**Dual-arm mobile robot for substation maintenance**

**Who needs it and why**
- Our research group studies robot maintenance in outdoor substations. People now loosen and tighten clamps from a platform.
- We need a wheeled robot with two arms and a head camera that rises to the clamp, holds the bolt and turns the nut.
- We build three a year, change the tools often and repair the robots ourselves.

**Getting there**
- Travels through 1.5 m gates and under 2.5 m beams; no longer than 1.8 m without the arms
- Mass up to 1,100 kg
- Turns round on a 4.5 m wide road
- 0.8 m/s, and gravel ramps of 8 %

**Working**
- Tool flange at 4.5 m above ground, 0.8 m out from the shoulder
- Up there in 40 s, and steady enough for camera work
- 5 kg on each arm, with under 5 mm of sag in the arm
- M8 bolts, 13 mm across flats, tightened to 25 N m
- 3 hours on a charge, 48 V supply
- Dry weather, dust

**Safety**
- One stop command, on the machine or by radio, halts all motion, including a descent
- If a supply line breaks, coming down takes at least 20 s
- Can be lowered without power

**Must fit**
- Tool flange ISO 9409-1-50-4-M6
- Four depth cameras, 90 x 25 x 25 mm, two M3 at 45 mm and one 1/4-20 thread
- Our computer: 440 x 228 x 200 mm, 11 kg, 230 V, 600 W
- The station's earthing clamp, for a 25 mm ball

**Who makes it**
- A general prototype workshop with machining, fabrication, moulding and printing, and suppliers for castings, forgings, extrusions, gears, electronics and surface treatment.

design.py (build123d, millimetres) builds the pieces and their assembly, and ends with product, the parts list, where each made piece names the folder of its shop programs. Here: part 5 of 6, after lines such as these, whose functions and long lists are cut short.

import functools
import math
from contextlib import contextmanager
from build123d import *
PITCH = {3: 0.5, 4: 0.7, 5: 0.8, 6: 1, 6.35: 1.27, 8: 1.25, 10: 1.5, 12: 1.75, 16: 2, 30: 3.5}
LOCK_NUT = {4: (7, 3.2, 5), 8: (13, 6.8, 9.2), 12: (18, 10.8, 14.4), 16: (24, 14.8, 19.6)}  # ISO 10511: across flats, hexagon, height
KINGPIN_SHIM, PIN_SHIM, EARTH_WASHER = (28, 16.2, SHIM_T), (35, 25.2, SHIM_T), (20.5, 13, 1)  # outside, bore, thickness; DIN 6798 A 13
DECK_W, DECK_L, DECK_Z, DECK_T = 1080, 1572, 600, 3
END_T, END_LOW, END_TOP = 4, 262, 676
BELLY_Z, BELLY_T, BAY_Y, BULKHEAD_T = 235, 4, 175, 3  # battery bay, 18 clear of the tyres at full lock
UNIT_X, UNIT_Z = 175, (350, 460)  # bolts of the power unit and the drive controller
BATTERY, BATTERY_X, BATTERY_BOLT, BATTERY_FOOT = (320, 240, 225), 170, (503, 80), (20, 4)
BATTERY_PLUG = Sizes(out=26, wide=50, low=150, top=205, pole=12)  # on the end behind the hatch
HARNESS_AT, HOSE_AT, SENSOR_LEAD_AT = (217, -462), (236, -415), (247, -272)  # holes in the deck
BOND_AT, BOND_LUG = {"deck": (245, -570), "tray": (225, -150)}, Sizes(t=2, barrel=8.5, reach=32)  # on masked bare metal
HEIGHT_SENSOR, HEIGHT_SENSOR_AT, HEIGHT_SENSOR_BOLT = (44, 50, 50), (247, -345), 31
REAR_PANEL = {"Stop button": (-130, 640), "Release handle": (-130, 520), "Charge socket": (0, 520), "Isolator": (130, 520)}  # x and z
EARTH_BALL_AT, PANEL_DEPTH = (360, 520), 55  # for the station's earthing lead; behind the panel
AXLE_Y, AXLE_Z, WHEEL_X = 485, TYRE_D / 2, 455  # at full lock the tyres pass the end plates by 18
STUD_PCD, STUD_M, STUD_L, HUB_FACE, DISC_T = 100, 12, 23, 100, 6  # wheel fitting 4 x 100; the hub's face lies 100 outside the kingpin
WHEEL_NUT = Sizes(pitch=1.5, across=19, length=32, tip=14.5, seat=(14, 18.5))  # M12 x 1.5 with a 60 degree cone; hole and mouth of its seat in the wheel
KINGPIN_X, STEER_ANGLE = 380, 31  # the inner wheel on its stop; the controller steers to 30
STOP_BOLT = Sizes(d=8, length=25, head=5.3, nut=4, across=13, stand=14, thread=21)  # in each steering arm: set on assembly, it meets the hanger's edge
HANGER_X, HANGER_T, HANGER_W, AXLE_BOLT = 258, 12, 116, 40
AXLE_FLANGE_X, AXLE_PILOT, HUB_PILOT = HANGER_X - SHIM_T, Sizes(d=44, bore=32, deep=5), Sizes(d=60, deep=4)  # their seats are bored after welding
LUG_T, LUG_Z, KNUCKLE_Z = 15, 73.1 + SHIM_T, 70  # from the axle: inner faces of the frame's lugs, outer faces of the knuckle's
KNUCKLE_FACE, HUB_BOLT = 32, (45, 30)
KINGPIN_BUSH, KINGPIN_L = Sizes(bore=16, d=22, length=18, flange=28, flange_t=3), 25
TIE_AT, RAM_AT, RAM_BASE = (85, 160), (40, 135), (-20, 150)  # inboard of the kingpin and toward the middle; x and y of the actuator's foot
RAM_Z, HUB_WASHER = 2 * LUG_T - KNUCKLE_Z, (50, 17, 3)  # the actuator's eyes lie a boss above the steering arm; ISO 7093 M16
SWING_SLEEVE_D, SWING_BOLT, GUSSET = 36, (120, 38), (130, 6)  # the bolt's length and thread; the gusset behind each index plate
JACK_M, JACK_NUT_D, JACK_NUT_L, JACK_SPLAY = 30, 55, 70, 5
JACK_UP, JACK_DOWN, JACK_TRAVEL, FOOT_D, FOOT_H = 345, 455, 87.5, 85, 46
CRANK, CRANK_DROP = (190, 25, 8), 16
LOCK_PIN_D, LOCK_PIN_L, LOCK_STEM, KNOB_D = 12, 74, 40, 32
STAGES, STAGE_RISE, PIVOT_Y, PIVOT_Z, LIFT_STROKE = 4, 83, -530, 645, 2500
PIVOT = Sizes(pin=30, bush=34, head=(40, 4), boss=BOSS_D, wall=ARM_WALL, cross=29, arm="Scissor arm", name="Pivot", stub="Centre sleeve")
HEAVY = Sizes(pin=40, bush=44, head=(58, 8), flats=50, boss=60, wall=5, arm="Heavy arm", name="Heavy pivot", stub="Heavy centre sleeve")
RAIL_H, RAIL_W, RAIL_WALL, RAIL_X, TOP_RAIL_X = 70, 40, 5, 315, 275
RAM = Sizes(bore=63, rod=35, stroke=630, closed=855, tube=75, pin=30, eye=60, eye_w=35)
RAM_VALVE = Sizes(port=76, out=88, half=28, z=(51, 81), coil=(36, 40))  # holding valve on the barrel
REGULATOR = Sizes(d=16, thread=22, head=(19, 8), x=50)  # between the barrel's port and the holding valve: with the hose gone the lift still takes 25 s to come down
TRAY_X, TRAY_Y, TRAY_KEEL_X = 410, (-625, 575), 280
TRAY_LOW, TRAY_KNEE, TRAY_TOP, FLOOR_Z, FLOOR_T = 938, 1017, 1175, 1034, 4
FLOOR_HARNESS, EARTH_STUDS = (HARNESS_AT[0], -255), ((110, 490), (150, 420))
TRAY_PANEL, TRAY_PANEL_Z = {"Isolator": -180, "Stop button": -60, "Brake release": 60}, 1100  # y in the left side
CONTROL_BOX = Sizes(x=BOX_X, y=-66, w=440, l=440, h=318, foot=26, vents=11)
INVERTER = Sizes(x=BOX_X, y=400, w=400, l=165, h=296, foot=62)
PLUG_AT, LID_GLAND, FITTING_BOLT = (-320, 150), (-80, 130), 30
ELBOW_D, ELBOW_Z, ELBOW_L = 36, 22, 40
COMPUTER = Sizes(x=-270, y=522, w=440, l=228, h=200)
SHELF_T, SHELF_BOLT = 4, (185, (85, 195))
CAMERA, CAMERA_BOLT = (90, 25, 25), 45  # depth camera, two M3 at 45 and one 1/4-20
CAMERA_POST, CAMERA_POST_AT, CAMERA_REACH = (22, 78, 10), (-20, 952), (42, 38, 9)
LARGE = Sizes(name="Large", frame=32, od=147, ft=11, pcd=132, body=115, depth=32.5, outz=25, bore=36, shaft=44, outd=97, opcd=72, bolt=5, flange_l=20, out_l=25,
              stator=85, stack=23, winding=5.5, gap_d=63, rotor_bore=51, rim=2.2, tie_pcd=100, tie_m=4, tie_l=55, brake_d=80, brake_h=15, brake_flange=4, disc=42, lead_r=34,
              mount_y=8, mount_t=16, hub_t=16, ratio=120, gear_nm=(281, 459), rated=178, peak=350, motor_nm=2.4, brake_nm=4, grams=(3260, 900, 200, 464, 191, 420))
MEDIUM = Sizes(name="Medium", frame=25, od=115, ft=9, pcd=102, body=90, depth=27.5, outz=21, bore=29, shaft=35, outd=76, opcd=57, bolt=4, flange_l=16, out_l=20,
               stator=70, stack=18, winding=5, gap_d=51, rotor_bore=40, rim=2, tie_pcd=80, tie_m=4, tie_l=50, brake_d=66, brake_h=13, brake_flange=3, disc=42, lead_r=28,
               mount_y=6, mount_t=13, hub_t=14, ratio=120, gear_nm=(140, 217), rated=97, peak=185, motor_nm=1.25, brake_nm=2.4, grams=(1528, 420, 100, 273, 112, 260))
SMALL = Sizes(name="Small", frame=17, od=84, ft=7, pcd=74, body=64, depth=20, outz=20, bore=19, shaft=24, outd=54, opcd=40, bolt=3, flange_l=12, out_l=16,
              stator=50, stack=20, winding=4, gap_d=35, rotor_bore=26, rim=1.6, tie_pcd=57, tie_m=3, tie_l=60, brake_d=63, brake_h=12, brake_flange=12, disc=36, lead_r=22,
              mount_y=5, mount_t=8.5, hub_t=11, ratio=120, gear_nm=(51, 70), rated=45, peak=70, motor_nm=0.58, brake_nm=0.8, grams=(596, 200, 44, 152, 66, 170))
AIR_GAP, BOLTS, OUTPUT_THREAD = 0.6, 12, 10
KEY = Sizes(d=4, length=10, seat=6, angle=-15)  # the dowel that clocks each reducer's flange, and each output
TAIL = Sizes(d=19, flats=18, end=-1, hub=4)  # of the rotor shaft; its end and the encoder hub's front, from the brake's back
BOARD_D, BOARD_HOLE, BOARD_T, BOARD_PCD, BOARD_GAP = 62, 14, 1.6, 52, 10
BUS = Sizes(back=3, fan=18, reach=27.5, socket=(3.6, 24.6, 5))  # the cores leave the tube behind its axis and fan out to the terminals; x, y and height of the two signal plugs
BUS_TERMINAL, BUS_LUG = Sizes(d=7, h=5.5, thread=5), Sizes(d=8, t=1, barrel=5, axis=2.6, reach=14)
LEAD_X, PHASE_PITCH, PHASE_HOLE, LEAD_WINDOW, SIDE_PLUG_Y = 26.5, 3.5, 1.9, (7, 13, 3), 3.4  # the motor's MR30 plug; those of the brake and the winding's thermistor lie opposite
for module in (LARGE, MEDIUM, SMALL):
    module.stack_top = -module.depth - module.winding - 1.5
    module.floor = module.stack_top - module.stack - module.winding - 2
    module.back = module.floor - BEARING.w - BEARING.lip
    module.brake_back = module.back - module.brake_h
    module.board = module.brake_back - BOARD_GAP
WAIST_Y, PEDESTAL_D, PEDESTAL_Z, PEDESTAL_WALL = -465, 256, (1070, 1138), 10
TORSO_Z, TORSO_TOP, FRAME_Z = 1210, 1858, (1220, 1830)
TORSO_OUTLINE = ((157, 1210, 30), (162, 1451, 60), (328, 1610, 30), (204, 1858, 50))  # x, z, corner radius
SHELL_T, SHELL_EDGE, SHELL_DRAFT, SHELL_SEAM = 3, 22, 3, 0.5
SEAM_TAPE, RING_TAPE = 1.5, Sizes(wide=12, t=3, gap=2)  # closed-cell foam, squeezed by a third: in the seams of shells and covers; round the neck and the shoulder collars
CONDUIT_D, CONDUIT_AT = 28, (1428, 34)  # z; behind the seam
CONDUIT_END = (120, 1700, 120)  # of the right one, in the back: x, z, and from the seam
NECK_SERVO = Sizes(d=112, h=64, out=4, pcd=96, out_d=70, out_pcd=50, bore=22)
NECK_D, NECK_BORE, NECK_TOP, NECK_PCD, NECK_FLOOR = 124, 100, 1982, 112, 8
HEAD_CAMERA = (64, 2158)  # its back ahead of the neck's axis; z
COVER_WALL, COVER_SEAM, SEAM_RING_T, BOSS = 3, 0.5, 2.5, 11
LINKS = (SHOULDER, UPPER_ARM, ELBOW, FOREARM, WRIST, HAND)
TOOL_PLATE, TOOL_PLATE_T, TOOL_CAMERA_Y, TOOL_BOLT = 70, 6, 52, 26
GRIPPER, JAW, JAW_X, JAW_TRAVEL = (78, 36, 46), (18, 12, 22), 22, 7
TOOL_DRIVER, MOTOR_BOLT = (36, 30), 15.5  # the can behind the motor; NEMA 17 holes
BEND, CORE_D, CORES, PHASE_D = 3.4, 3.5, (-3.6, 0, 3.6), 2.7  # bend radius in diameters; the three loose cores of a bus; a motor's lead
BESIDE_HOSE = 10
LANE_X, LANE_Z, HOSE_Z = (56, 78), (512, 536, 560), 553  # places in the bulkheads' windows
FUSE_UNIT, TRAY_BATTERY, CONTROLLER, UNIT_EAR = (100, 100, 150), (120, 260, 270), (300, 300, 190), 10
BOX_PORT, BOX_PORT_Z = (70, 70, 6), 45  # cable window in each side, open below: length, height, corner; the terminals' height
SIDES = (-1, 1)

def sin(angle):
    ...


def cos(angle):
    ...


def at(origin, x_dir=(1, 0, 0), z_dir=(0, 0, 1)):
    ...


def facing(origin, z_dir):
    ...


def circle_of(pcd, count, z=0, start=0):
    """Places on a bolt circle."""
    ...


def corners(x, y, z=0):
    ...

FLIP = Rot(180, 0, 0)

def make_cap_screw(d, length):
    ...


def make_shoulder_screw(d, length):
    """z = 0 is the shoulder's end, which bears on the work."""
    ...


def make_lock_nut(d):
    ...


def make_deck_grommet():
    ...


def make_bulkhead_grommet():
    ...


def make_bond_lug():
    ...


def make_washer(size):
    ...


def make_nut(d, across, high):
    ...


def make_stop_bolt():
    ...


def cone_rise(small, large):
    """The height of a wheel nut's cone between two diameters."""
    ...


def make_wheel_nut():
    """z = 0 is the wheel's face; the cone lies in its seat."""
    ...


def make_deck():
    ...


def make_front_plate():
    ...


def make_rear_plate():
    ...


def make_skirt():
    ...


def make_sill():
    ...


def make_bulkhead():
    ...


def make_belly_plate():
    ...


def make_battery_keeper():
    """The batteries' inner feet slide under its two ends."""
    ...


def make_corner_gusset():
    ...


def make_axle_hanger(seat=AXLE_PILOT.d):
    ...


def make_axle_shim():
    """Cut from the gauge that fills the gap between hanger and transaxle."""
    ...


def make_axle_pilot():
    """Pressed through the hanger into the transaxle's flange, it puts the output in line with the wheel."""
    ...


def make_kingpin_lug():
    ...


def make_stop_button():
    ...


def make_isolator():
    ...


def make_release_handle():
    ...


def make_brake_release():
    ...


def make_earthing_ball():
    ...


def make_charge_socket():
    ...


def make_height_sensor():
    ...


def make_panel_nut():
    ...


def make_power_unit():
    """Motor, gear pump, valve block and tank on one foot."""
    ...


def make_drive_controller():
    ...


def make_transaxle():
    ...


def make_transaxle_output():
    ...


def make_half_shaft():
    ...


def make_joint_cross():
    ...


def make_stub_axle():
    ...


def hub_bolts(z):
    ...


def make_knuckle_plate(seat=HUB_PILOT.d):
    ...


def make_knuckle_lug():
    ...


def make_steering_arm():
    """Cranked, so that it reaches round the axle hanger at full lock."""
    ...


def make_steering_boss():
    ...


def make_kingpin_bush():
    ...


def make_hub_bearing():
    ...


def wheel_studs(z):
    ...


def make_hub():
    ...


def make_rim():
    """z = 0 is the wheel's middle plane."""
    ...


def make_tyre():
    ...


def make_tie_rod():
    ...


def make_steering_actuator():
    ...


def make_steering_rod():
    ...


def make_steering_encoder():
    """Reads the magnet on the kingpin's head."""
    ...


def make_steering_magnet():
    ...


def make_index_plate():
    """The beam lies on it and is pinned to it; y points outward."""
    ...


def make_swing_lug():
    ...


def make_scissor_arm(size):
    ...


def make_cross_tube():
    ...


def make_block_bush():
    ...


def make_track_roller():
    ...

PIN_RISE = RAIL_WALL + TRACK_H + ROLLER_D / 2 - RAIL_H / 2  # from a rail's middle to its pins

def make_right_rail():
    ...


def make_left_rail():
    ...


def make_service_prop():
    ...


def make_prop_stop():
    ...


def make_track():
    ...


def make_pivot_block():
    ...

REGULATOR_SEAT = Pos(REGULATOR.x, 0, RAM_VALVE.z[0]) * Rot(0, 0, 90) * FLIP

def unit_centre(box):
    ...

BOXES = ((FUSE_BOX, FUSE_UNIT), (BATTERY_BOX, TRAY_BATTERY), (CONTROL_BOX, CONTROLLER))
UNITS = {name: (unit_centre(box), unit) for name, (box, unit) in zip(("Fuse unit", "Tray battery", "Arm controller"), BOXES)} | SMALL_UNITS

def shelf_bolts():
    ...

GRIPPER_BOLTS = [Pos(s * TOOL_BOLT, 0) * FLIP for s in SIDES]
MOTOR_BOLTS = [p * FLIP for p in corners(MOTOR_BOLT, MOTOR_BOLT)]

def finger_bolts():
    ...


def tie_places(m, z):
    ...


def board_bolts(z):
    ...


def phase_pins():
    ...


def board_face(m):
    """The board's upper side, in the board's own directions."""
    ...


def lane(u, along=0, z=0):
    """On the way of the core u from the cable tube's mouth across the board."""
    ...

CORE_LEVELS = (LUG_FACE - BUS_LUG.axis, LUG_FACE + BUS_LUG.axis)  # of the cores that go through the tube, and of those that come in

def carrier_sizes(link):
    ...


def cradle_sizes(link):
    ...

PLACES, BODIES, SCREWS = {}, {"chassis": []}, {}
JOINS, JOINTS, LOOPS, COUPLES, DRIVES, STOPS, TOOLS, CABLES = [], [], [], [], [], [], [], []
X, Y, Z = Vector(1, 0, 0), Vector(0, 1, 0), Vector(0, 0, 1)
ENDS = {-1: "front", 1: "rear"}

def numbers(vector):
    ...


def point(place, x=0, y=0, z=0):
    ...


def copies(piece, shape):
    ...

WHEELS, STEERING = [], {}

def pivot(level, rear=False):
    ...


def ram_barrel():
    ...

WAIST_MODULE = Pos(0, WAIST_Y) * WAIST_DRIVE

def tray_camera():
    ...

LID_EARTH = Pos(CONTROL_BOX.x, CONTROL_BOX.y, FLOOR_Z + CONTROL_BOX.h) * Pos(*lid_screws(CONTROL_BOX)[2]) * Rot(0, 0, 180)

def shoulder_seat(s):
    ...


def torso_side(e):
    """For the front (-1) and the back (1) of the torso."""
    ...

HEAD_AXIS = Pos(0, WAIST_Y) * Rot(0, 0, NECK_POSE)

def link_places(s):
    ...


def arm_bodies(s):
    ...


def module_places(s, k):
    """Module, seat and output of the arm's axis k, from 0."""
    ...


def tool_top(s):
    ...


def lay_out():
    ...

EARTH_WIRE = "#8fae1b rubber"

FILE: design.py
def cable(d, *runs, radius=0, finish="black rubber", goes_on=False):
    """A run is a body and the corners that the cable has on it; each corner is rounded as far as its two legs allow. With goes_on it lengthens the last cable."""
    spots = [(body, Vector(p)) for body, *points in runs for p in points]
    legs = [b - a for (_, a), (_, b) in zip(spots, spots[1:])]
    leans = [0, *(math.tan(math.radians(a.get_angle(b)) / 2) for a, b in zip(legs, legs[1:])), 0]
    room = [leg.length / max(a + b, 1e-9) for leg, a, b in zip(legs, leans, leans[1:])]
    through = [(*spots[0], legs[0])]
    for k, (body, corner) in enumerate(spots[1:-1]):
        r, a, b, lean = min(radius or BEND * d, room[k], room[k + 1]), legs[k].normalized(), legs[k + 1].normalized(), leans[k + 1]
        if (angle := a.get_angle(b)) < 0.1:
            through.append((body, corner, a))
            continue
        inward = (b - a * a.dot(b)).normalized()
        count = math.ceil(angle / 31)
        for t in (angle * i / count for i in range(count + 1)):
            through.append((body, corner + a * r * (sin(t) - lean) + inward * r * (1 - cos(t)), a * cos(t) + inward * sin(t)))
    through.append((*spots[-1], legs[-1]))
    through = [p for p, last in zip(through, [None, *through]) if last is None or (p[1] - last[1]).length > 1]
    points = [[body, numbers(p), numbers(heading.normalized())] for body, p, heading in through]
    if goes_on:
        CABLES[-1]["through"] += points[1:]
    else:
        CABLES.append({"d": d, "finish": finish, "through": points})


def spots_on(place, *points):
    return [point(place, *p) for p in points]


def from_controller(x, lane):
    """Up from the drive controller into a lane of the bulkheads' windows."""
    y = -BAY_Y - BULKHEAD_T - 22 - 22 * lane
    return [(x, y, UNIT_Z[1] + 10), (x, y, LANE_Z[lane])]


def on_controller(x, out, z=UNIT_Z[1] + 10):
    """On or over the drive controller's top, so far out from the bulkhead."""
    return x, -BAY_Y - BULKHEAD_T - out, z


def behind_panel(piece, dx=0, dz=0):
    """The last stretch to a fitting in the rear plate."""
    x, z = REAR_PANEL[piece]
    return (x + dx, 660, z + dz), (x + dx, DECK_L / 2 + END_T - PANEL_DEPTH, z + dz)


def battery_pole(s, pole):
    """Over the battery, and down into the plug behind the hatch."""
    x, y, z = s * (BATTERY_X + BATTERY[0] + BATTERY_PLUG.out / 2), pole * BATTERY_PLUG.pole, BELLY_Z + BATTERY[2] + 24
    return [(s * BATTERY_X, y, z), (x, y, z), (x, y, BELLY_Z + BATTERY_PLUG.top)]


def lay_chassis_cables():
    body = "chassis"
    near, far = LANE_X
    low, mid, high = LANE_Z
    cable(10, (body, *battery_pole(-1, 1)[:0:-1], *battery_pole(1, 1)[1:]))
    cable(10, (body, *from_controller(-far, 0), (-far, -BATTERY_PLUG.pole, low), *battery_pole(-1, -1)))
    cable(10, (body, *battery_pole(1, -1)[::-1], (far, -BATTERY_PLUG.pole, mid), (far, 560, mid), *behind_panel("Isolator", 4, 6)), finish="red rubber")
    cable(10, (body, *from_controller(far, 0), (far, 560, low), *behind_panel("Isolator", -4, -6)), finish="red rubber")
    cable(4, (body, *from_controller(far, 2), (far, 560, high), *behind_panel("Isolator", -5, 6)))
    cable(6, (body, *from_controller(-far, 2), (-far, 560, high), *behind_panel("Stop button")))
    cable(8, (body, *from_controller(near, 1), (near, 560, mid), *behind_panel("Charge socket")))
    cable(4, (body, *from_controller(-30, 1), (-30, 560, mid), *behind_panel("Release handle", 6, -6)))  # the handle's switch
    motor_top = AXLE_Z + 142 + 65
    cable(12, (body, *from_controller(-near, 1), (-near, AXLE_Y, mid), (-near, AXLE_Y, motor_top)))
    cable(12, (body, on_controller(120, 42), on_controller(120, 42, mid), (120, -AXLE_Y, mid), (120, -AXLE_Y, motor_top)))
    cable(12, (body, *from_controller(-near, 0), (-near, BAY_Y + BULKHEAD_T + 70, low), (-near, BAY_Y + BULKHEAD_T + 70, sum(UNIT_Z) / 2 + 57)))
    for e in SIDES:
        axle = at((0, e * AXLE_Y, AXLE_Z), -e * X, Z)
        motor, sensor = point(STEERING[e], 130, 60, 39), point(axle, KINGPIN_X, 0, LUG_Z + LUG_T + 30)
        starts = ([on_controller(140, 22), on_controller(140, 22, low), (140, 155 - AXLE_Y, low)], [on_controller(152, 54), on_controller(152, 54, high), on_controller(152, 92, high)]) if e < 0 else \
            ([*from_controller(near, 0), (near, AXLE_Y - 133, low), (motor.X, AXLE_Y - 133, low)], [*from_controller(near, 2), (near, AXLE_Y - 85, high), (-120, AXLE_Y - 85, high + 10)])
        drop = (140, 155 - AXLE_Y, motor.Z + 45) if e < 0 else (motor.X, AXLE_Y - 133, motor.Z + 45)
        cable(6, (body, *starts[0], drop), (f"{ENDS[e]} actuator", motor + 45 * Z, motor))
        cable(4, (body, *starts[1], (-e * 200, e * (AXLE_Y - 105), 500), (-e * 240, e * (AXLE_Y - 125), 440), (-e * 330, e * (AXLE_Y - 105), 430), (-e * 330, e * AXLE_Y, 430), sensor + 25 * Z, sensor))
    (x, y), (_, length, height) = SENSOR_LEAD_AT, HEIGHT_SENSOR
    cable(4, (body, on_controller(100, 64), on_controller(100, 64, high + 18), (x, y, high + 18), (x, y, DECK_Z + 25), (x, HEIGHT_SENSOR_AT[1] + length / 2, DECK_Z + 25)))
    cable(1, (body, (*HEIGHT_SENSOR_AT, DECK_Z + height + 8)), ("tray", (*HEIGHT_SENSOR_AT, pivot(STAGES).Z + PIN_RISE - RAIL_H / 2)), finish="steel")  # the sensor's wire, which it pays out


def lay_hose():
    """Beside the lowest outer arm to its rear pivot, and round that to the holding valve; the solenoid's lead and the release cable are tied to it."""
    (x, y), port, valve = HOSE_AT, Vector(0, BAY_Y + BULKHEAD_T + 70, sum(UNIT_Z) / 2 + 67), RAM_VALVE

    def beside(d, off, *start):
        turn = pivot(1, True) + Vector(0, 84 + off, off - 41)
        cable(d, ("chassis", *start, (-off, y - off, HOSE_Z), (x, y - off, HOSE_Z)), ("outer 1", (x, y - off, PIVOT_Z + 35 + off), turn + x * X),
              ("inner 2", turn + valve.port * X, (valve.port, turn.Y - 115 - off, turn.Z)), ("cylinder", *spots_on(ram_barrel(), (valve.port, -off, -5), (valve.port, -off, valve.z[0]))), radius=50)

    beside(12, 0, port, (0, port.Y, HOSE_Z))
    beside(6, -BESIDE_HOSE, on_controller(BESIDE_HOSE, 42), on_controller(BESIDE_HOSE, 42, HOSE_Z))
    beside(5, BESIDE_HOSE, *behind_panel("Release handle")[::-1], (-BESIDE_HOSE, 480, HOSE_Z))


def lay_lift_harness():
    """Along the arms on the left of the stack, with a loop at each pivot; the earth bond is tied to it."""
    (x, y), out, half, under = HARNESS_AT, 42 * Y, STAGE_RISE / 2 * Z, FLOOR_Z - 42

    def climb(x, y):
        runs = [("outer 1", (x, y, PIVOT_Z + 20))]
        for level in (1, 2, 3):
            turn = pivot(level, level % 2) + x * X + (out if level % 2 else -out)
            runs.append((f"inner {level + level % 2}", turn - half, turn + half))
        return [*runs, (f"inner {STAGES}", (x, HARNESS_AT[1], under - STAGE_RISE)), ("tray", (x, HARNESS_AT[1], under))]

    hole_y, end = FLOOR_HARNESS[1], terminal(*BOXES[0], -22, 1)
    cable(12, ("chassis", on_controller(-48, 64), on_controller(-48, 64, HOSE_Z), (-48, y, HOSE_Z), (x, y, HOSE_Z)), *climb(x, y),
          ("tray", (x, hole_y, under), (x, hole_y, end.Z), (-146, hole_y, end.Z), (-146, end.Y, end.Z), end))
    (deck_x, deck_y), (tray_x, tray_y), lug = BOND_AT["deck"], BOND_AT["tray"], BOND_LUG
    low, high = DECK_Z + lug.barrel / 2 + 0.3, FLOOR_Z - FLOOR_T - lug.barrel / 2 - 0.3
    cable(7, ("chassis", (deck_x, deck_y + lug.reach, low), (deck_x, y - 20, low)), *climb(x + 10, y - 10),
          ("tray", (x + 10, hole_y, under), (tray_x, tray_y - lug.reach - 30, high), (tray_x, tray_y - lug.reach, high)), finish=EARTH_WIRE)


def terminal(box, unit, along, row, s=1):
    """On the side of a box's unit, behind the cable window."""
    x, y = unit_centre(box)
    return Vector(x + s * unit[0] / 2, y + along, FLOOR_Z + BOX_PORT_Z + 10 * row)


def unit_end(name, s, along=0, z=14):
    """On the side of a small unit."""
    (x, y), (w, _, _) = UNITS[name]
    return Vector(x + s * w / 2, y + along, FLOOR_Z + z)


def to_hub(s, along, z):
    """In through a window of the control box, and beside the controller to the hub."""
    y, lane, end = unit_centre(CONTROL_BOX)[1] + along, CONTROL_BOX.x + CONTROL_BOX.w * (s > 0) - 25 * s, unit_end("Camera hub", s, 0.6 * along)
    return [(lane, y, FLOOR_Z + z), (lane, end.Y, end.Z), end]


def lay_tray_cables():
    body, (fuse, battery, control) = "tray", BOXES

    def between(d, start, end, *vias, **words):
        """Out through one window, along the floor, and in through another."""
        cable(d, (body, start, (vias[0][0], start.Y, start.Z), *vias[1:-1], (vias[-1][0], end.Y, end.Z), end), **words)

    def switch(piece, along=0, up=0):
        return Vector(TRAY_X - PANEL_DEPTH, TRAY_PANEL[piece] + along, TRAY_PANEL_Z + up)

    low, high, outside = terminal(*fuse, 0, -1).Z, terminal(*fuse, 0, 1).Z, CONTROL_BOX.x + CONTROL_BOX.w
    between(10, terminal(*battery, 22, 1), switch("Isolator", 5), (150,), (280,), finish="red rubber")
    between(10, terminal(*fuse, 22, 1), switch("Isolator", -5), (-168,), (-168, -236, high + 12), (150, -236, high + 12), (280,), finish="red rubber")
    between(10, terminal(*fuse, 14, -1, -1), terminal(*battery, -14, -1, -1), (-380,), (-380,))
    between(4, terminal(*fuse, 22, 1, -1), terminal(*battery, -22, 1, -1), (-376,), (-376,))
    between(10, terminal(*fuse, 0, 1, -1), terminal(*control, -22, 1, -1), (-392,), (-392,), finish="red rubber")
    between(10, terminal(*fuse, 0, -1, -1), terminal(*control, -22, -1, -1), (-392,), (-392,))
    between(7, terminal(*fuse, -20, 0, -1), terminal(*control, -8, 0, -1), (-401,), (-401,))
    between(4, terminal(*fuse, -20, 1, -1), terminal(*control, -8, 1, -1), (-401,), (-401,))
    inverter = Vector(INVERTER.x + INVERTER.w, INVERTER.y + 60, low)
    between(12, terminal(*fuse, 0, -1), inverter, (-150,), (-150, -120, low), (outside + 44, -120, low), (outside + 44,))
    for piece, row, y in (("Stop button", -1, -160), ("Brake release", 0, -150)):
        between(6, terminal(*fuse, 22, row), switch(piece), (-178,), (-178, y, low + 10 + 10 * row), (290 + 20 * row, y, low + 10 + 10 * row), (290 + 20 * row,))
    for piece, d, along, y in (("Stop receiver", 6, -12, -312), ("Brake chopper", 8, -24, -300)):
        (x, middle), (_, length, _) = UNITS[piece]
        start, z = terminal(*fuse, along, -1), FLOOR_Z + 12
        cable(d, (body, start, (-150, start.Y, low), (-135, y, z), (x, y, z), (x, middle + length / 2, z)))
    (x, middle), (_, length, _) = UNITS["Stop battery"]
    start, z = unit_end("Stop receiver", 1, 12, 20), FLOOR_Z + 26
    cable(5, (body, start, (255, start.Y, z), (255, 160, z), (x, 190, z), (x, middle - length / 2, z)))
    (x, y), (lid_x, lid_y) = EARTH_STUDS
    cable(3, (body, (inverter.X, y, FLOOR_Z + 16), (x - 50, y, FLOOR_Z + 16), (x - 32, y, FLOOR_Z + 3), (x - 19, y, FLOOR_Z + 3)), finish=EARTH_WIRE)
    lid = point(LID_EARTH, -19, 0, 3)
    cable(3, (body, lid, lid + 20 * X, (lid.X + 20, lid_y, FLOOR_Z + 30), (lid.X + 20, lid_y, FLOOR_Z + 3), (lid_x - 19, lid_y, FLOOR_Z + 3)), finish=EARTH_WIRE)
    socket = Vector(*PLUG_AT, FLOOR_Z + CONTROL_BOX.h + 46)
    cable(8, (body, (-250, INVERTER.y + 40, FLOOR_Z + INVERTER.h), (-250, INVERTER.y + 40, socket.Z), (-230, socket.Y + 90, socket.Z), (socket.X + 20, socket.Y + 70, socket.Z), socket + 20 * X + 22 * Y))
    case = Vector(COMPUTER.x + 50, COMPUTER.y + 3, TRAY_LOW - SHELF_T - 138)
    cable(10, (body, socket + 22 * Y - 16 * X, (socket.X - 16, 225, socket.Z - 10), (-424, 225, 1320), (-424, 260, 1180), (-424, 430, 990), (-410, 490, 800), (-330, 470, 735), (case.X, 440, case.Z), case), radius=90)
    left, start = COMPUTER.x + COMPUTER.w, terminal(*control, 22, 1)
    for d, x, z, first in ((6, left + 30, 860, [start]), (5, left + 40, 830, to_hub(1, 22, BOX_PORT_Z)[::-1])):
        y, level = tuple(first[-1])[1:]
        cable(d, (body, *first, (x, y, level), (x, 500, level), (x, 540, TRAY_TOP + 10), (x, 610, TRAY_TOP + 10), (x, 610, z), (left, 610, z)))
    cable(4, (body, terminal(*control, 10, -1, -1), (-322, unit_centre(CONTROL_BOX)[1] + 10, low), (-322, 324, low), (-250, 324, FLOOR_Z + 22), unit_end("Camera hub", -1, -14, 22)))
    camera, end = tray_camera(), to_hub(1, -22, BOX_PORT_Z + 10)
    cable(4, (body, *spots_on(camera, (-CAMERA[0] / 2, 0, 12), (-CAMERA[0] / 2 - 40, 0, 12)), (-100, TRAY_Y[0] - 20, FLOOR_Z + 14), (-165, -590, FLOOR_Z + 4), (-120, -560, FLOOR_Z + 4), (-120, -140, FLOOR_Z + 4),
              (outside + 64, -140, FLOOR_Z + 4), (outside + 64, end[0][1], high), *end), radius=20)
    for u in CORES:
        start, z = terminal(*control, u, -1), FLOOR_Z + 18
        cable(CORE_D, (body, start, (outside + 14, start.Y, low), (outside + 34, start.Y, z), (outside + 84 + u, start.Y, z), (outside + 84 + u, -330 - u, z), (u, -330 - u, z), (u, WAIST_Y, z)),
              ("torso", *out_of_board(LARGE, WAIST_MODULE, u)[::-1]), finish=core_finish(u))


def core_finish(u):
    """Return, HOLD with CAN FD, and +48 V."""
    return ("black rubber", "grey rubber", "red rubber")[CORES.index(u)]


def across_board(u, incoming):
    """Over the cable tube's mouth and through the comb, to a lug or to a signal plug."""
    z, (x, y, top) = CORE_LEVELS[incoming], BUS.socket
    return [lane(u, along, z).position for along in (0, BUS.reach - BUS_LUG.reach)] + ([] if u else [(x, y, top + 1) if incoming else (-x, y - 2, top)])


def out_of_board(m, seat, u):
    """From its lug or plug into the cable tube; u is the core's place among the three."""
    return [*spots_on(seat * board_face(m), *across_board(u, False)[::-1]), point(seat, u, BUS.back, m.back)]


def into_board(m, seat, u):
    return spots_on(seat * board_face(m), *across_board(u, True))

def motor_leads(m, seat, body):
    for x, y in phase_pins():
        cable(PHASE_D, (body, *spots_on(seat, (m.lead_r, y, m.floor + 2), (m.lead_r, y, m.floor - 5), (x, y, m.brake_back + 3), (x, y, m.board))), finish="orange rubber")
    cable(2, (body, *spots_on(seat, (-LEAD_X, LEAD_WINDOW[1] / 2, m.brake_back + 6), (-LEAD_X, SIDE_PLUG_Y, m.brake_back), (-LEAD_X, SIDE_PLUG_Y, m.board))), finish="blue rubber")
    y = -SIDE_PLUG_Y
    cable(1.5, (body, *spots_on(seat, (-m.lead_r, y, m.floor + 2), (-m.lead_r, y, m.floor - 5), (-LEAD_X, y, m.brake_back + 3), (-LEAD_X, y, m.board))), finish="white rubber")


def core_way(s, k, u):
    """A core's corners on the link that axis k moves, from the cable tube to the next board; on the way the three turn over, so that each meets its own pole."""
    place = link_places(s)[k]
    if k == 6:
        return [point(place, u, 0, -SMALL.outz), point(tool_top(s), u, 0, -TOOL_DRIVER[1] if s > 0 else 0)]
    link, (ahead, seat, _) = LINKS[k], module_places(s, k + 1)
    if k % 2:
        c = cradle_sizes(link)
        x, y = c.wall - 50, c.high + 14
        return [*spots_on(place, (0, 0, -u), (0, y, -u), (0.6 * x, y + u, 0), (x, y, u), (c.wall - 6, -BUS.back, u)), *into_board(ahead, seat, u)]
    c = carrier_sizes(link)
    low, high = Vector(c.back - 18, c.high + 14, u), Vector(ahead.body / 2 - 4, ahead.mount_y - ahead.board + BOARD_T + CORE_LEVELS[1], -u)
    turning = (low + high) / 2 + u * (high - low).cross(Z).normalized()
    return [*spots_on(place, (link.face + 10, 0, u), (c.back - 16, 0, u), low, turning, high), *into_board(ahead, seat, u)]


def lay_arm_cables(s):
    bodies = arm_bodies(s)
    for k in range(7):
        m, seat, _ = module_places(s, k)
        motor_leads(m, seat, bodies[k])
        for u in CORES:
            cable(CORE_D, (bodies[k], *out_of_board(m, seat, u)), (bodies[k + 1], *core_way(s, k, u)), finish=core_finish(u))


def lay_torso_cables():
    body, y, z = "torso", WAIST_Y + CONDUIT_AT[1], CONDUIT_AT[0]
    flank, top = TORSO_OUTLINE[1][0] - 20, FLOOR_Z + CONTROLLER[2]
    (lid_x, lid_y), lid = LID_GLAND, FLOOR_Z + CONTROL_BOX.h + ELBOW_Z

    def conduit(d, side, up, **words):
        cable(d, ("tray", (lid_x + 21, lid_y + side, lid + up), (220 + side, lid_y + side, lid + up), (280 + side, -20, 1230 + up), (300 + side, -240, 1230 + up)),
              (body, (290 + side, y - side, z + up), (flank, y - side, z + up)), radius=100, **words)

    def lead(d, side, up, inside, *runs, start=(), **words):
        """From the controller through the elbow and the conduit, and on inside the torso."""
        cable(d, ("tray", *(start or [(lid_x - up, lid_y + side, top)]), (lid_x - up, lid_y + side, lid + up), (lid_x + 21, lid_y + side, lid + up)), **words)
        conduit(d, side, up, goes_on=True)
        cable(d, (body, (flank, y - side, z + up), *inside), *runs, goes_on=True)

    conduit(CONDUIT_D, 0, 0)
    for s in SIDES:
        for u in CORES:
            side, seat = 2 - 2 * s, shoulder_seat(s)
            lead(CORE_D, side, u, [(30 * s - u, y - side, z + u), (30 * s - u, y - side, z + 100), point(seat * board_face(LARGE) * lane(s * u), z=55), *into_board(LARGE, seat, s * u)], finish=core_finish(s * u))
    lead(4, -4, -3, [(0, y + 4, z - 3), (0, WAIST_Y + 18, FRAME_Z[1] - 80), (0, WAIST_Y + 18, FRAME_Z[1])])
    ahead, camera_z = HEAD_CAMERA
    (_, hub_y), (_, _, hub_h) = UNITS["Camera hub"]
    from_hub = [(lid_x - 20, hub_y, FLOOR_Z + hub_h), (lid_x - 20, hub_y, top + 40), (lid_x - 3, lid_y - 4, top + 40)]
    lead(4, -4, 3, [(12, y + 4, z + 3), (12, y + 4, z + 100), (0, WAIST_Y, FRAME_Z[1] - 90)],
         ("head", *spots_on(HEAD_AXIS, (0, 0, NECK_TOP + 60), (62, -ahead + 25, camera_z - 50), (62, -ahead - 12, camera_z), (CAMERA[0] / 2, -ahead - 12, camera_z))), start=from_hub)
    motor_leads(LARGE, WAIST_MODULE, body)


def lay_outside_leads():
    """The wrist cameras' leads and a thick one from the right upper arm hang outside the arms, tied only at their ends: their loops pay out as the arms reach."""
    y, z = WAIST_Y + CONDUIT_AT[1], CONDUIT_AT[0]
    right, left = (tool_top(s) * Pos(0, TOOL_CAMERA_Y, 12) for s in SIDES)

    def over_the_side(x, level):
        return [(x, -429, 1180), (x, -164, 960), (x, -60, 1010), (x, -104, 1195), (-375, -175, 1215), (-375, -290, 1215), (-375, -290, 1110), (-375, 20, 1110), (-390, 80, FLOOR_Z + level)]

    end = to_hub(-1, 22, BOX_PORT_Z + 10)
    cable(4, ("right tool", *spots_on(right, (-CAMERA[0] / 2, 0, 0), (-CAMERA[0] / 2 - 30, 0, -5), (-CAMERA[0] / 2 - 45, 0, -260), (-CAMERA[0] / 2 - 75, 0, -260), (-CAMERA[0] / 2 - 60, -10, -30), (-CAMERA[0] / 2 - 120, 0, -30))),
          ("right wrist", (80, -820, 1740), (88, -720, 1600)), ("torso", (70, -615, 1504), (-148, -590, 1338), (-199, -585, 1286)),
          ("tray", (-315, -570, 1290), (-400, -620, 1360), *over_the_side(-436, BOX_PORT_Z + 10), (-388, end[0][1], end[0][2]), *end), radius=120)
    end = to_hub(1, 8, BOX_PORT_Z + 10)
    cable(4, ("left tool", *spots_on(left, (CAMERA[0] / 2, 0, 0), (CAMERA[0] / 2 + 35, 0, 0), (55, -135, -55), (-40, -125, -110), (-70, -50, -220))), ("left wrist", (375, -860, 2030)),
          ("left forearm", (365, -750, 2130)), ("left elbow", (372, -580, 2150)), ("left upper arm", (410, -370, 2020)), ("left shoulder", (400, -270, 1810)),
          ("torso", (230, -330, 1560), (200, -380, 1300)), ("tray", (301, -455, FLOOR_Z + 4), (250, -200, FLOOR_Z + 4), (250, end[0][1], end[0][2]), (105, end[0][1], end[0][2]), *end), radius=120)
    inlet = torso_side(1) * Pos(*CONDUIT_END)
    cable(CONDUIT_D - 2, ("torso", (20 - TORSO_OUTLINE[1][0], y, z), (-190, y, z), (-270, y + 10, 1345), (-405, -380, 1385), (-410, -370, 1640), *spots_on(inlet, (170, 0, 110), (0, 0, 110), (0, 0, -22))), radius=100)
    end = terminal(*BOXES[2], 6, 1, -1)
    cable(14, ("right upper arm", (-437, -562, 1678), (-440, -570, 1480)), ("tray", (-425, -650, 1360), *over_the_side(-422, BOX_PORT_Z + 10), (-388, end.Y, end.Z), end), radius=80, finish="#33361f rubber")


def lay_cables():
    lay_chassis_cables()
    lay_hose()
    lay_lift_harness()
    lay_tray_cables()
    lay_torso_cables()
    for s in SIDES:
        lay_arm_cables(s)
    lay_outside_leads()


# ================================================================ pieces
S235, S355, DC01, C45, CRMO = "mild steel S235", "structural steel S355", "steel DC01", "steel C45", "alloy steel 42CrMo4"
ALUMINIUM = "aluminium 6061-T6"
RED, BRIGHT_RED, GREY, BLACK, WHITE, SILVER = "#98101f paint", "#c21430 paint", "#9c9ea5 paint", "#17191b paint", "#cfd2d6 paint", "#a3aebf paint"


def made(material, finish, *names, **words):
    return {name: {"folder": name.lower().replace(" ", "_"), "material": material, "finish": finish, **words} for name in names}


def bought(name, material, finish, grams, thread_list=()):
    return {"bought": name, "material": material, "finish": finish, "grams": grams, **({"threads": list(thread_list)} if thread_list else {})}


def grommet(name, grams):
    return bought(name, "rubber", "black rubber", grams) | {"flexible": True}


def tape(size, use, grams):
    return bought(f"self-adhesive closed-cell EPDM foam tape {size}, cut to length for the {use}", "foam", "black rubber", grams)


def threads(places, d, depth, male=False, pitch=None):
    """Threads that run down from each place."""
    return [{"male": male, "d": d, "pitch": pitch or PITCH[d], "from": numbers(p.position), "to": numbers(point(p, z=-depth))} for p in places]


def module_pieces(m):
    reducer = f"strain wave reducer, short joint-module build of frame {m.frame}, {m.ratio} to 1, {m.gear_nm[0]} N m mean and {m.gear_nm[1]} peak, with crossed roller bearing and seals"
    motor = f"frameless torque motor {m.stator} x {m.stack}, bore {m.rotor_bore}, 48 V, {m.motor_nm} N m, leads of 1 mm2 with MR30 plug, winding thermistor with SH plug"
    brake = f"spring-applied hollow brake {m.brake_nm} N m, 24 V, bore {TAIL.d} with two flats, lead with PH plug"
    return {
        f"{m.name} reducer": bought(reducer, "alloy steel", "grey steel", m.grams[0], threads([p * FLIP for p in tie_places(m, -m.depth)], m.tie_m, 10)),
        f"{m.name} reducer output": bought(reducer, "bearing steel", "bright steel", m.grams[1], threads(circle_of(m.opcd, BOLTS, m.outz), m.bolt, OUTPUT_THREAD)),
        f"{m.name} reducer input": bought(reducer, "alloy steel", "bright steel", m.grams[2]),
        f"{m.name} stator": bought(motor, "laminated steel and potted copper", "copper", m.grams[3]),
        f"{m.name} rotor": bought(motor, "steel ring with neodymium magnets", "nickel", m.grams[4]),
        f"{m.name} brake": bought(brake, "steel", "blackened steel", m.grams[5], threads([p * FLIP for p in board_bolts(m.brake_back)], 3, 6.5)),
        f"{m.name} brake disc": bought(brake, "steel", "grey steel", round(m.disc * 0.8)),
        **made(ALUMINIUM, "aluminium", f"{m.name} motor housing"),
        **made("stainless steel 304", "stainless steel", f"{m.name} cable tube"),
        **made(C45, "steel", f"{m.name} rotor shaft"),
        **made("rubber EPDM", "black rubber", f"{m.name} seam ring"),
    }


def pieces():
    axle, shaft, hub = "transaxle gear motor 48 V 1 kW, 30 to 1, with 20 N m spring brake and a differential that a spring locks without power", "half shaft with universal joint and plunging spline 25", "wheel hub bearing unit 4 x 100, sealed, with pilot 60 and studs of 1.5 pitch"
    wheel, actuator = "wheel 4.5 x 12, 4 x 100, with 60 degree seats and tyre 145/70 R12", "linear actuator 48 V 150 W, 2500 N, stroke 150, self-locking"
    cylinder, camera = f"hydraulic cylinder {RAM.bore}/{RAM.rod} x {RAM.stroke}, bushed eyes for 30 mm pins, 180 bar, with a cavity for a flow regulator in its port, and behind that a normally shut 48 V solenoid holding valve with cable release", "depth camera 90 x 25 x 25, USB 3, 5 V 3 W"
    computer, inverter = "computer, i9-10900K with RTX 6000, 230 V 600 W", "inverter 48 V to 230 V, 1500 W, with fan, fuse and RCD"
    servo, gripper, runner = "hollow rotary servo actuator 24 V 30 W, 5 N m", "parallel servo gripper 48 V 20 W, 140 N, with jaw guides for 30 N m and CAN driver", "servo nut runner 48 V 100 W, planetary gear 50 to 1, 12 N m and 30 peak, with encoder and CAN driver, 12.5 square drive"
    panel = threads([Pos()], 22, 25, True, 1.5)
    hinge, latch = "cranked butt hinge 75 x 64, for a 3 mm door", "barrel bolt 70, bolt 8, with a spring that shoots it"
    return {
        **made(S235, RED, "Deck", "Sill", "Bulkhead", "Belly plate", "Battery keeper", "Skirt", "Hatch", "Front plate", "Rear plate", "Corner gusset", "Right rail", "Left rail", "Track", "Pivot block",
               "Prop stop", "Service prop", "Beam cap", "Right top rail", "Left top rail", "Bearer"),
        **made(S355, RED, "Axle hanger", "Kingpin lug", "Index plate", "Swing lug", "Outrigger beam", "Swing sleeve"),
        **made(S355, RED, "Jack nut", threads=threads([Pos(0, 0, JACK_NUT_L / 2)], JACK_M, JACK_NUT_L)),
        **made(S355, BLACK, "Knuckle plate", "Knuckle lug", "Steering arm", "Steering boss", "Crank"),
        **made(S355, GREY, "Scissor arm", "Heavy arm", "Ram beam", "Ram lug", "Ram sleeve"),
        **made(S355, "#c4c1bd paint", "Cross tube", "Base tube", "Top tube", "Centre sleeve", "Heavy centre sleeve", "Pivot sleeve", "Heavy pivot sleeve"),
        **made(S235, "#4d1228 paint", "Guide ring"),
        **made(CRMO, "blackened steel", "Pivot pin", "Heavy pivot pin", "End pin", "Ram pin"),
        **made(CRMO, "zinc steel", "Spanner tip", "Keeper tip"),
        **made(C45, "zinc steel", "Lock pin", threads=threads([Pos(0, 0, LOCK_STEM + 12)], 8, 9, True)),
        **made("phosphor bronze", "bronze", "Track roller"),
        **made(S235, "zinc steel", "Axle shim", "Axle pilot"),
        **made(S235, BRIGHT_RED, "Tray floor", "Floor doubler", "Tray side", "Left tray side", "Tray front", "Tray back", "Computer shelf", "Shelf gusset"),
        **made(DC01, BLACK, "Fuse box wall", "Fuse box lid", "Battery box wall", "Battery box lid"),
        **made(DC01, "#26262a paint", "Control box wall", "Control box lid"),
        **made(ALUMINIUM, "#8f929b paint", "Pedestal"),
        **made(ALUMINIUM, WHITE, "Neck"),
        **made(ALUMINIUM, "aluminium", "Camera post", "Waist ring", "Waist adapter", "Torso base", "Frame plate", "Side plate", "Shoulder plate", "Neck plate", *(f"{link.name} bracket" for link in LINKS),
               "Encoder hub", "Board seat", "Tool flange", "Tool base", "Tool plate", "Cage plate", "Finger"),
        **made("ASA", "#cfd2d6 plastic", "Chest shell", "Back shell"),
        **made("resin", WHITE, "Chin", "Crown", inside="#80714f plastic"),
        **made("resin", SILVER, *(f"{link.name} cover {side}" for link in LINKS for side in "AB"), *(f"{link.name} cap" for link in LINKS[1::2])),
        **made("rubber EPDM", "#f2d979 rubber", "Finger pad"),
        **made("rubber EPDM", "black rubber", "Wrist cap", "Waist seal", "Shoulder lip", "Rest pad"),
        **made("resin", BLACK, "Waist cap"),
        **made("FR4", "green", "Drive board"),
        **made("silicone", "grey rubber", "Thermal pad"),
        **made("resin", "black plastic", "Cable comb", "Shoulder collar"),
        **made("aluminium 5052-H32", BLACK, "Collar sleeve"),
        **module_pieces(LARGE), **module_pieces(MEDIUM), **module_pieces(SMALL),
        "Bearing inner ring": {"bought": "BEARING 6804"},
        "Bearing outer ring": {"bought": "BEARING 6804"},
        "Tube bearing inner ring": {"bought": "BEARING 6802"},
        "Tube bearing outer ring": {"bought": "BEARING 6802"},
        "Motor encoder ring": bought("absolute magnetic encoder ring 44.5, bore 30, nonius tracks of 32 and 31 pole pairs, poles 2 wide, for iC-MU200", "steel", "dark grey steel", 20),
        "Output encoder ring": bought("absolute magnetic encoder ring 29, bore 15, nonius tracks of 32 and 31 pole pairs, poles 1.28 wide, for iC-MU", "steel", "dark grey steel", 6),
        "Joint dowel": {"bought": f"ISO2338 {KEY.d}x{KEY.length}"},
        "Bus terminal": bought("surface-mount screw terminal 7 x 5.5 with M3 thread, 50 A", "brass", "tin", 1.5, threads([Pos(0, 0, BUS_TERMINAL.h)], 3, BUS_TERMINAL.thread)),
        "Bus lug": bought("crimp cable lug DIN 46234, 4 mm2, hole 3.2, 8 wide", "tinned copper", "tin", 1),
        "Drive controller": bought("drive controller 48 V 100 A for two axles, steering, pump and lowering valve, with fuse, tilt sensor, and two safety contactors ahead of all these outputs", "aluminium", "aluminium", 5000),
        "Power unit": bought("hydraulic power unit 48 V 1.2 kW, 140 bar, 3.7 l/min, with 2.5 l tank, relief valve, and normally open return valve, 24 V 20 W, with flow regulator", "steel", "dark blue paint", 14000),
        "Stop button": bought("emergency stop button 22 mm, two channels, 48 V 3 A", "plastic", "red plastic", 70, panel),
        "Isolator": bought("battery isolator switch 22 mm, 48 V 150 A, lockable, with auxiliary contact", "plastic", "black plastic", 150, panel),
        "Release handle": bought("pull handle 22 mm with 3.5 m Bowden cable, return spring and switch", "steel", "red plastic", 400, panel),
        "Brake release": bought("shrouded push button 22 mm, hold to run, 48 V 6 A", "plastic", "black plastic", 50, panel),
        "Earthing ball": bought("earthing ball stud 25, M12", "tinned copper", "tin", 150, threads([Pos()], 12, 22, True)),
        "Bond lug": bought("tubular cable lug 16 mm2, hole 8.4, for the earth bond", "tinned copper", "tin", 7),
        "Hub washer": bought("large or penny washer ISO7093 M16, 50 x 3, zinc steel", "steel", "zinc steel", 41),
        "Wheel nut": bought("closed wheel nut M12 x 1.5, 60 degree cone, 19 across flats, class 10, for 100 N m", "steel", "chrome", 45,
                            threads([Pos(0, 0, -cone_rise(WHEEL_NUT.tip, WHEEL_NUT.seat[1])) * FLIP], STUD_M, WHEEL_NUT.length - 6, pitch=WHEEL_NUT.pitch)),
        "Stop bolt": {"bought": f"ISO4017 M{STOP_BOLT.d}x{STOP_BOLT.length}"},
        "Stop nut": {"bought": f"ISO4035 M{STOP_BOLT.d}"},
        "Kingpin shim": bought("pack of hardened shim rings 16 x 28, leaves of 0.1 to 1", "spring steel", "steel", 10),
        "Pin shim": bought("pack of shim rings DIN 988 25 x 35, leaves of 0.1 to 1", "spring steel", "steel", 11),
        "Earth washer": bought("serrated lock washer DIN 6798 A 13", "stainless steel", "stainless steel", 1.5),
        "Earth nut": {"bought": "ISO4032 M12"},
        "Lowering regulator": bought("screw-in flow regulator cartridge, pressure compensated, 4.5 l/min out and free flow in, 250 bar", "steel", "zinc steel", 50, threads([Pos()], REGULATOR.d, REGULATOR.thread, True, 1.5)),
        "Circlip": bought("shaft circlip DIN 471 30 x 1.5, groove 28.6 x 1.6", "spring steel", "blackened spring steel", 3.2) | {"flexible": True},
        "Clinch nut": {"bought": "CLINCH M4"},
        "Waist O-ring": {"bought": "ORING 118x2", "material": "rubber EPDM"},
        **{f"{link.name} tape": tape(f"{COVER_WALL} x {SEAM_TAPE}", link.name.lower(), 0.5) for link in LINKS},
        "Torso tape": tape(f"{SHELL_T} x {SEAM_TAPE}", "torso", 1.2),
        "Neck tape": tape(f"{RING_TAPE.wide} x {RING_TAPE.t}", "neck", 2),
        "Collar tape": tape(f"{RING_TAPE.wide} x {RING_TAPE.t}", "collar", 2.6),
        "Charge socket": bought("charging socket 22 mm, 48 V 25 A, keyed, with cap", "plastic", "black plastic", 60, panel),
        "Height sensor": bought("draw-wire sensor 3 m, 24 V", "aluminium", "black plastic", 250),
        "Deck grommet": grommet("push-in cable grommet, hole 35, bore 28, for 3 mm sheet", 4),
        "Floor grommet": grommet("push-in cable grommet, hole 35, bore 28, for 4 mm sheet", 4),
        "Bulkhead grommet": grommet("rubber edge grommet for a 190 x 76 window, 3 mm panel", 20),
        "Box grommet": grommet("rubber edge grommet for a 70 x 70 notch, 2 mm panel", 7),
        "Earth terminal": bought("tubular cable lug 2.5 mm2, hole 4.3, for the earth wire", "tinned copper", "tin", 1),
        "Panel nut": bought("panel nut M22 x 1.5", "brass", "nickel", 12, threads([Pos(0, 0, 6)], 22, 6, pitch=1.5)),
        "Traction battery": bought("sealed lead traction battery 24 V 85 Ah, with 125 A fuse and keyed plug on its end", "lead in polypropylene", "black plastic", 45000),
        "Hinge leaf": bought(hinge, "steel", RED, 95),
        "Hatch leaf": bought(hinge, "steel", RED, 70),
        "Hatch bolt case": bought(latch, "steel", RED, 65),
        "Hatch bolt": bought(latch, "steel", RED, 35),
        "Transaxle": bought(axle, "cast iron", "black paint", 30000, threads([at((s * AXLE_FLANGE_X, 0, 0), Z, s * X) * p for s in SIDES for p in corners(AXLE_BOLT, AXLE_BOLT)], 10, 16)
                            + threads([Pos(*RAM_BASE, RAM_Z)], 10, LUG_T)),
        "Transaxle output": bought(axle, "alloy steel", "steel", 350),
        "Half shaft": bought(shaft, "alloy steel", "blackened steel", 700),
        "Joint cross": bought(shaft, "bearing steel", "steel", 110),
        "Stub axle": bought(shaft, "alloy steel", "blackened steel", 600, threads([Pos(0, 0, HUB_FACE + 35)], 16, 27, True)),
        "Kingpin bush": bought("sintered flanged bush 16 x 22 x 18", "sintered bronze", "bronze", 28),
        "Hub bearing": bought(hub, "bearing steel", "blackened steel", 1500, threads(hub_bolts(KNUCKLE_FACE + LUG_T + 16), 10, 16)),
        "Hub": bought(hub, "bearing steel", "dark grey steel", 1700, threads(wheel_studs(HUB_FACE + STUD_L), STUD_M, STUD_L - 2, True, WHEEL_NUT.pitch)),
        "Rim": bought(wheel, "steel", "#101218 paint", 4800),
        "Tyre": bought(wheel, "rubber", "black rubber", 4700),
        "Swing bolt": bought("ISO 4014 hexagon bolt with plain shank, M16 by 120, 8.8", "steel", "zinc steel", 220, threads([Pos(0, 0, SWING_BOLT[1] - SWING_BOLT[0])], 16, SWING_BOLT[1], True)),
        "Tie rod": bought(f"adjustable tie rod with two rod ends, bore 12, {2 * (KINGPIN_X - TIE_AT[0])} centres", "steel", "zinc steel", 1130),
        "Steering actuator": bought(actuator, "aluminium", "dark grey paint", 3200),
        "Steering rod": bought(actuator, "stainless steel", "chrome", 650),
        "Steering encoder": bought("absolute magnetic angle encoder 14 bit, 24 V", "aluminium", "black plastic", 70),
        "Steering magnet": {"bought": "MAGNET 20x3"},
        "Jack screw": bought("jack spindle M30 x 800 with swivel foot 85", "steel", "blackened steel", 3700, threads([Pos(0, 0, JACK_UP)], JACK_M, JACK_UP + JACK_DOWN - 20, True)
                             + threads([facing((JACK_M / 2, 0, JACK_UP - CRANK_DROP), X)], 8, 18)),
        "Jack foot": bought("jack spindle M30 x 800 with swivel foot 85", "steel", "zinc steel", 700),
        "Ball knob": bought("ball knob 32, M8, DIN 319", "bakelite", "#c8143c plastic", 22, threads([Pos() * FLIP], 8, 15)),
        "Lift cylinder": bought(cylinder, "steel", "black paint", 11600, threads([REGULATOR_SEAT], REGULATOR.d, REGULATOR.thread + 2, pitch=1.5)),
        "Lift rod": bought(cylinder, "steel, hard chromed", "chrome", 7410),
        "Pivot bush": bought("wrapped composite bush 30 x 34 x 50", "steel, bronze and PTFE", "bronze", 76),
        "Heavy pivot bush": bought("wrapped composite bush 40 x 44 x 50", "steel, bronze and PTFE", "bronze", 100),
        "Block bush": bought("wrapped composite bush 25 x 28 x 30", "steel, bronze and PTFE", "bronze", 28),
        "Computer": bought(computer, "steel", "#3a3548 paint", 11000, threads([Pos(x, y) for x, y in shelf_bolts()], 6, 10)),
        "Computer panel": bought(computer, "aluminium", "#b4b7c8 paint", 300),
        "Fuse unit": bought("power distribution unit 48 V 100 A, with fuses, precharge, safety relay, two contactors, charger, and 24 V 15 A converter with a steady and a stop-switched output", "aluminium", "aluminium", 2000),
        "Tray battery": bought("lithium iron phosphate battery 48 V 30 Ah, 100 A, with protection, thermistor, pilot-loop contactor and keyed plug", "steel", "dark blue paint", 14000),
        "Arm controller": bought("robot motion controller 24 V 60 W, with Ethernet, three terminated CAN FD masters and fused 48 V outputs of 30, 30 and 15 A", "aluminium", "aluminium", 5000),
        "Camera hub": bought("powered USB hub, 10 Gbit/s, four ports, 24 V 20 W", "aluminium", "black paint", 250),
        "Stop receiver": bought("radio emergency stop receiver, two channels, 24 V 2 W, with two hand transmitters", "plastic", "black plastic", 120),
        "Stop battery": bought("back-up battery unit 24 V 1.2 Ah, sealed lead, with charger, wake input, and two relays that switch its output on when either of two stop channels opens", "lead in polypropylene", "black plastic", 1500),
        "Brake chopper": bought("brake chopper 56 V 20 A with resistor, 80 W and 1.1 kW for 2 s, sealed", "aluminium", "black paint", 260),
        "Mains socket": bought("mains socket 230 V 16 A with plug, fused and earthed", "plastic", "#f09a1e plastic", 160),
        "Conduit elbow": bought("flanged elbow gland for 28 mm conduit, with strain relief", "polyamide", "black plastic", 45),
        "Inverter": bought(inverter, "aluminium", "#aeb6c4 paint", 8000),
        "Inverter fan": bought(inverter, "plastic", "#1d2433 plastic", 150),
        "Fan guard": bought(inverter, "steel", "chrome", 30),
        "Depth camera": bought(camera, "aluminium", "#cdd1d9 paint", 68, threads([facing((s * CAMERA_BOLT / 2, 0, 0), -Z) for s in SIDES], 3, 5) + threads([facing((0, -CAMERA[1] / 2, 12), -Y)], 6.35, 7)),
        "Camera glass": bought(camera, "glass", "black plastic", 4),
        "Camera mount": bought("articulated camera mount, M6 to 1/4-20", "aluminium", "aluminium", 70, threads([Pos()], 6, 8, True) + threads([facing((CAMERA_REACH[0], CAMERA_REACH[2] + 6, CAMERA_REACH[1]), Y)], 6.35, 6, True)),
        "Neck servo": bought(servo, "aluminium", "#23272e paint", 1000, threads([p * FLIP for p in circle_of(NECK_SERVO.pcd, 4, 0, 45)], 5, 10)),
        "Neck output": bought(servo, "steel", "steel", 300, threads(circle_of(NECK_SERVO.out_pcd, 4, NECK_SERVO.h + NECK_SERVO.out), 5, 10)),
        "Tapping screw": {"bought": "TAPPING 2.9x9.5"},
        "Dowel": {"bought": "ISO2338 6x12"},
        "Gripper": bought(gripper, "aluminium", "#7f879c paint", 380, threads(GRIPPER_BOLTS, 4, 8)),
        "Gripper jaw": bought(gripper, "steel", "steel", 60, threads([facing((JAW[0] / 2, y, z + 1), X) for y, z in finger_bolts()], 4, 9)),
        "Tool motor": bought(runner, "steel", "#151c3c paint", 620, threads(MOTOR_BOLTS, 3, 6)),
        "Tool spindle": bought(runner, "alloy steel", "steel", 80),
        "Socket": bought("machine socket ISO 2725-2, 13 across flats, 12.5 square drive", "chrome vanadium steel", "chrome", 260),
        **SCREWS,
    }


SHOW = [
    {"move": {"roll": 500}, "seconds": 1.2},
    {"move": {"front steering": -52, "rear steering": 39}, "seconds": 0.6},
    {"move": {"front steering": 0, "rear steering": 0, "lift": 310}, "seconds": 1.6},
    {"move": {"waist": 30, "neck": 25, "right J1": -20, "right J2": -25, "right J3": 20, "right J4": -35, "right J5": 25, "right J6": 25, "right J7": 60,
              "left J1": 25, "left J2": 20, "left J3": -20, "left J4": 35, "left J5": 20, "left J6": -40, "left J7": -45, "finger 1": 7, "finger 2": 7}, "seconds": 1.6},
    {"move": {"finger 1": -5, "finger 2": -5, "spindle": 720}, "seconds": 1.4},
]

if __name__ == "__main__":
    lay_out()
    assembly = Compound(children=[
        *copies("Deck", make_deck()),  # Deck
        *copies("Sill", make_sill()),  # Sill
        *copies("Axle hanger", make_axle_hanger()),  # Axle hanger
        *copies("Kingpin lug", make_kingpin_lug()),  # Kingpin lug
        *copies("Bulkhead", make_bulkhead()),  # Bulkhead
        *copies("Belly plate", make_belly_plate()),  # Belly plate
        *copies("Battery keeper", make_battery_keeper()),  # Battery keeper
        *copies("Skirt", make_skirt()),  # Skirt
        *copies("Right rail", make_right_rail()),  # Right rail
        *copies("Track", make_track()),  # Track
        *copies("Pivot block", make_pivot_block()),  # Pivot block
        *copies("Prop stop", make_prop_stop()),  # Prop stop
        *copies("Left rail", make_left_rail()),  # Left rail
        *copies("Front plate", make_front_plate()),  # Front plate
        *copies("Rear plate", make_rear_plate()),  # Rear plate
        *copies("Corner gusset", make_corner_gusset()),  # Corner gusset
        *copies("Index plate", make_index_plate()),  # Index plate
        *copies("Swing lug", make_swing_lug()),  # Swing lug
        *copies("Deck grommet", make_deck_grommet()),  # Deck grommet
        *copies("Bulkhead grommet", make_bulkhead_grommet()),  # Bulkhead grommet
        *copies("Drive controller", make_drive_controller()),  # Drive controller
        *copies("Screw M8x20", make_cap_screw(8, 20)),  # Screw M8x20
        *copies("Lock nut M8", make_lock_nut(8)),  # Lock nut M8
        *copies("Power unit", make_power_unit()),  # Power unit
        *copies("Stop button", make_stop_button()),  # Stop button
        *copies("Panel nut", make_panel_nut()),  # Panel nut
        *copies("Charge socket", make_charge_socket()),  # Charge socket
        *copies("Isolator", make_isolator()),  # Isolator
        *copies("Release handle", make_release_handle()),  # Release handle
        *copies("Brake release", make_brake_release()),  # Brake release
        *copies("Earthing ball", make_earthing_ball()),  # Earthing ball
        *copies("Earth washer", make_washer(EARTH_WASHER)),  # Earth washer
        *copies("Earth nut", make_nut(12, *LOCK_NUT[12][:2])),  # Earth nut
        *copies("Bond lug", make_bond_lug()),  # Bond lug
        *copies("Height sensor", make_height_sensor()),  # Height sensor
        *copies("Screw M3x6", make_cap_screw(3, 6)),  # Screw M3x6
        *copies("Service prop", make_service_prop()),  # Service prop
        *copies("Screw M5x35", make_cap_screw(5, 35)),  # Screw M5x35
        *copies("Transaxle", make_transaxle()),  # Transaxle
        *copies("Transaxle output", make_transaxle_output()),  # Transaxle output
        *copies("Kingpin bush", make_kingpin_bush()),  # Kingpin bush
        *copies("Half shaft", make_half_shaft()),  # Half shaft
        *copies("Stub axle", make_stub_axle()),  # Stub axle
        *copies("Joint cross", make_joint_cross()),  # Joint cross
        *copies("Knuckle plate", make_knuckle_plate()),  # Knuckle plate
        *copies("Knuckle lug", make_knuckle_lug()),  # Knuckle lug
        *copies("Steering arm", make_steering_arm()),  # Steering arm
        *copies("Steering boss", make_steering_boss()),  # Steering boss
        *copies("Hub washer", make_washer(HUB_WASHER)),  # Hub washer
        *copies("Wheel nut", make_wheel_nut()),  # Wheel nut
        *copies("Stop bolt", make_stop_bolt()),  # Stop bolt
        *copies("Stop nut", make_nut(STOP_BOLT.d, STOP_BOLT.across, STOP_BOLT.nut)),  # Stop nut
        *copies("Kingpin shim", make_washer(KINGPIN_SHIM)),  # Kingpin shim
        *copies("Axle shim", make_axle_shim()),  # Axle shim
        *copies("Axle pilot", make_axle_pilot()),  # Axle pilot
        *copies("Hub", make_hub()),  # Hub
        *copies("Hub bearing", make_hub_bearing()),  # Hub bearing
        *copies("Screw M10x30", make_cap_screw(10, 30)),  # Screw M10x30
        *copies("Shoulder screw 16x25", make_shoulder_screw(16, KINGPIN_L)),  # Shoulder screw 16x25
        *copies("Lock nut M16", make_lock_nut(16)),  # Lock nut M16
        *copies("Steering magnet", make_steering_magnet()),  # Steering magnet
        *copies("Steering encoder", make_steering_encoder()),  # Steering encoder
        *copies("Screw M5x16", make_cap_screw(5, 16)),  # Screw M5x16
        *copies("Tie rod", make_tie_rod()),  # Tie rod
        *copies("Shoulder screw 12x20", make_shoulder_screw(12, 20)),  # Shoulder screw 12x20
        *copies("Steering actuator", make_steering_actuator()),  # Steering actuator
        *copies("Steering rod", make_steering_rod()),  # Steering rod
        *copies("Tyre", make_tyre()),  # Tyre
        *copies("Rim", make_rim()),  # Rim
        *copies("Block bush", make_block_bush()),  # Block bush
        *copies("Track roller", make_track_roller()),  # Track roller
        *copies("Cross tube", make_cross_tube()),  # Cross tube
        *copies("Scissor arm", make_scissor_arm(PIVOT)),  # Scissor arm
        *copies("Heavy arm", make_scissor_arm(HEAVY)),  # Heavy arm
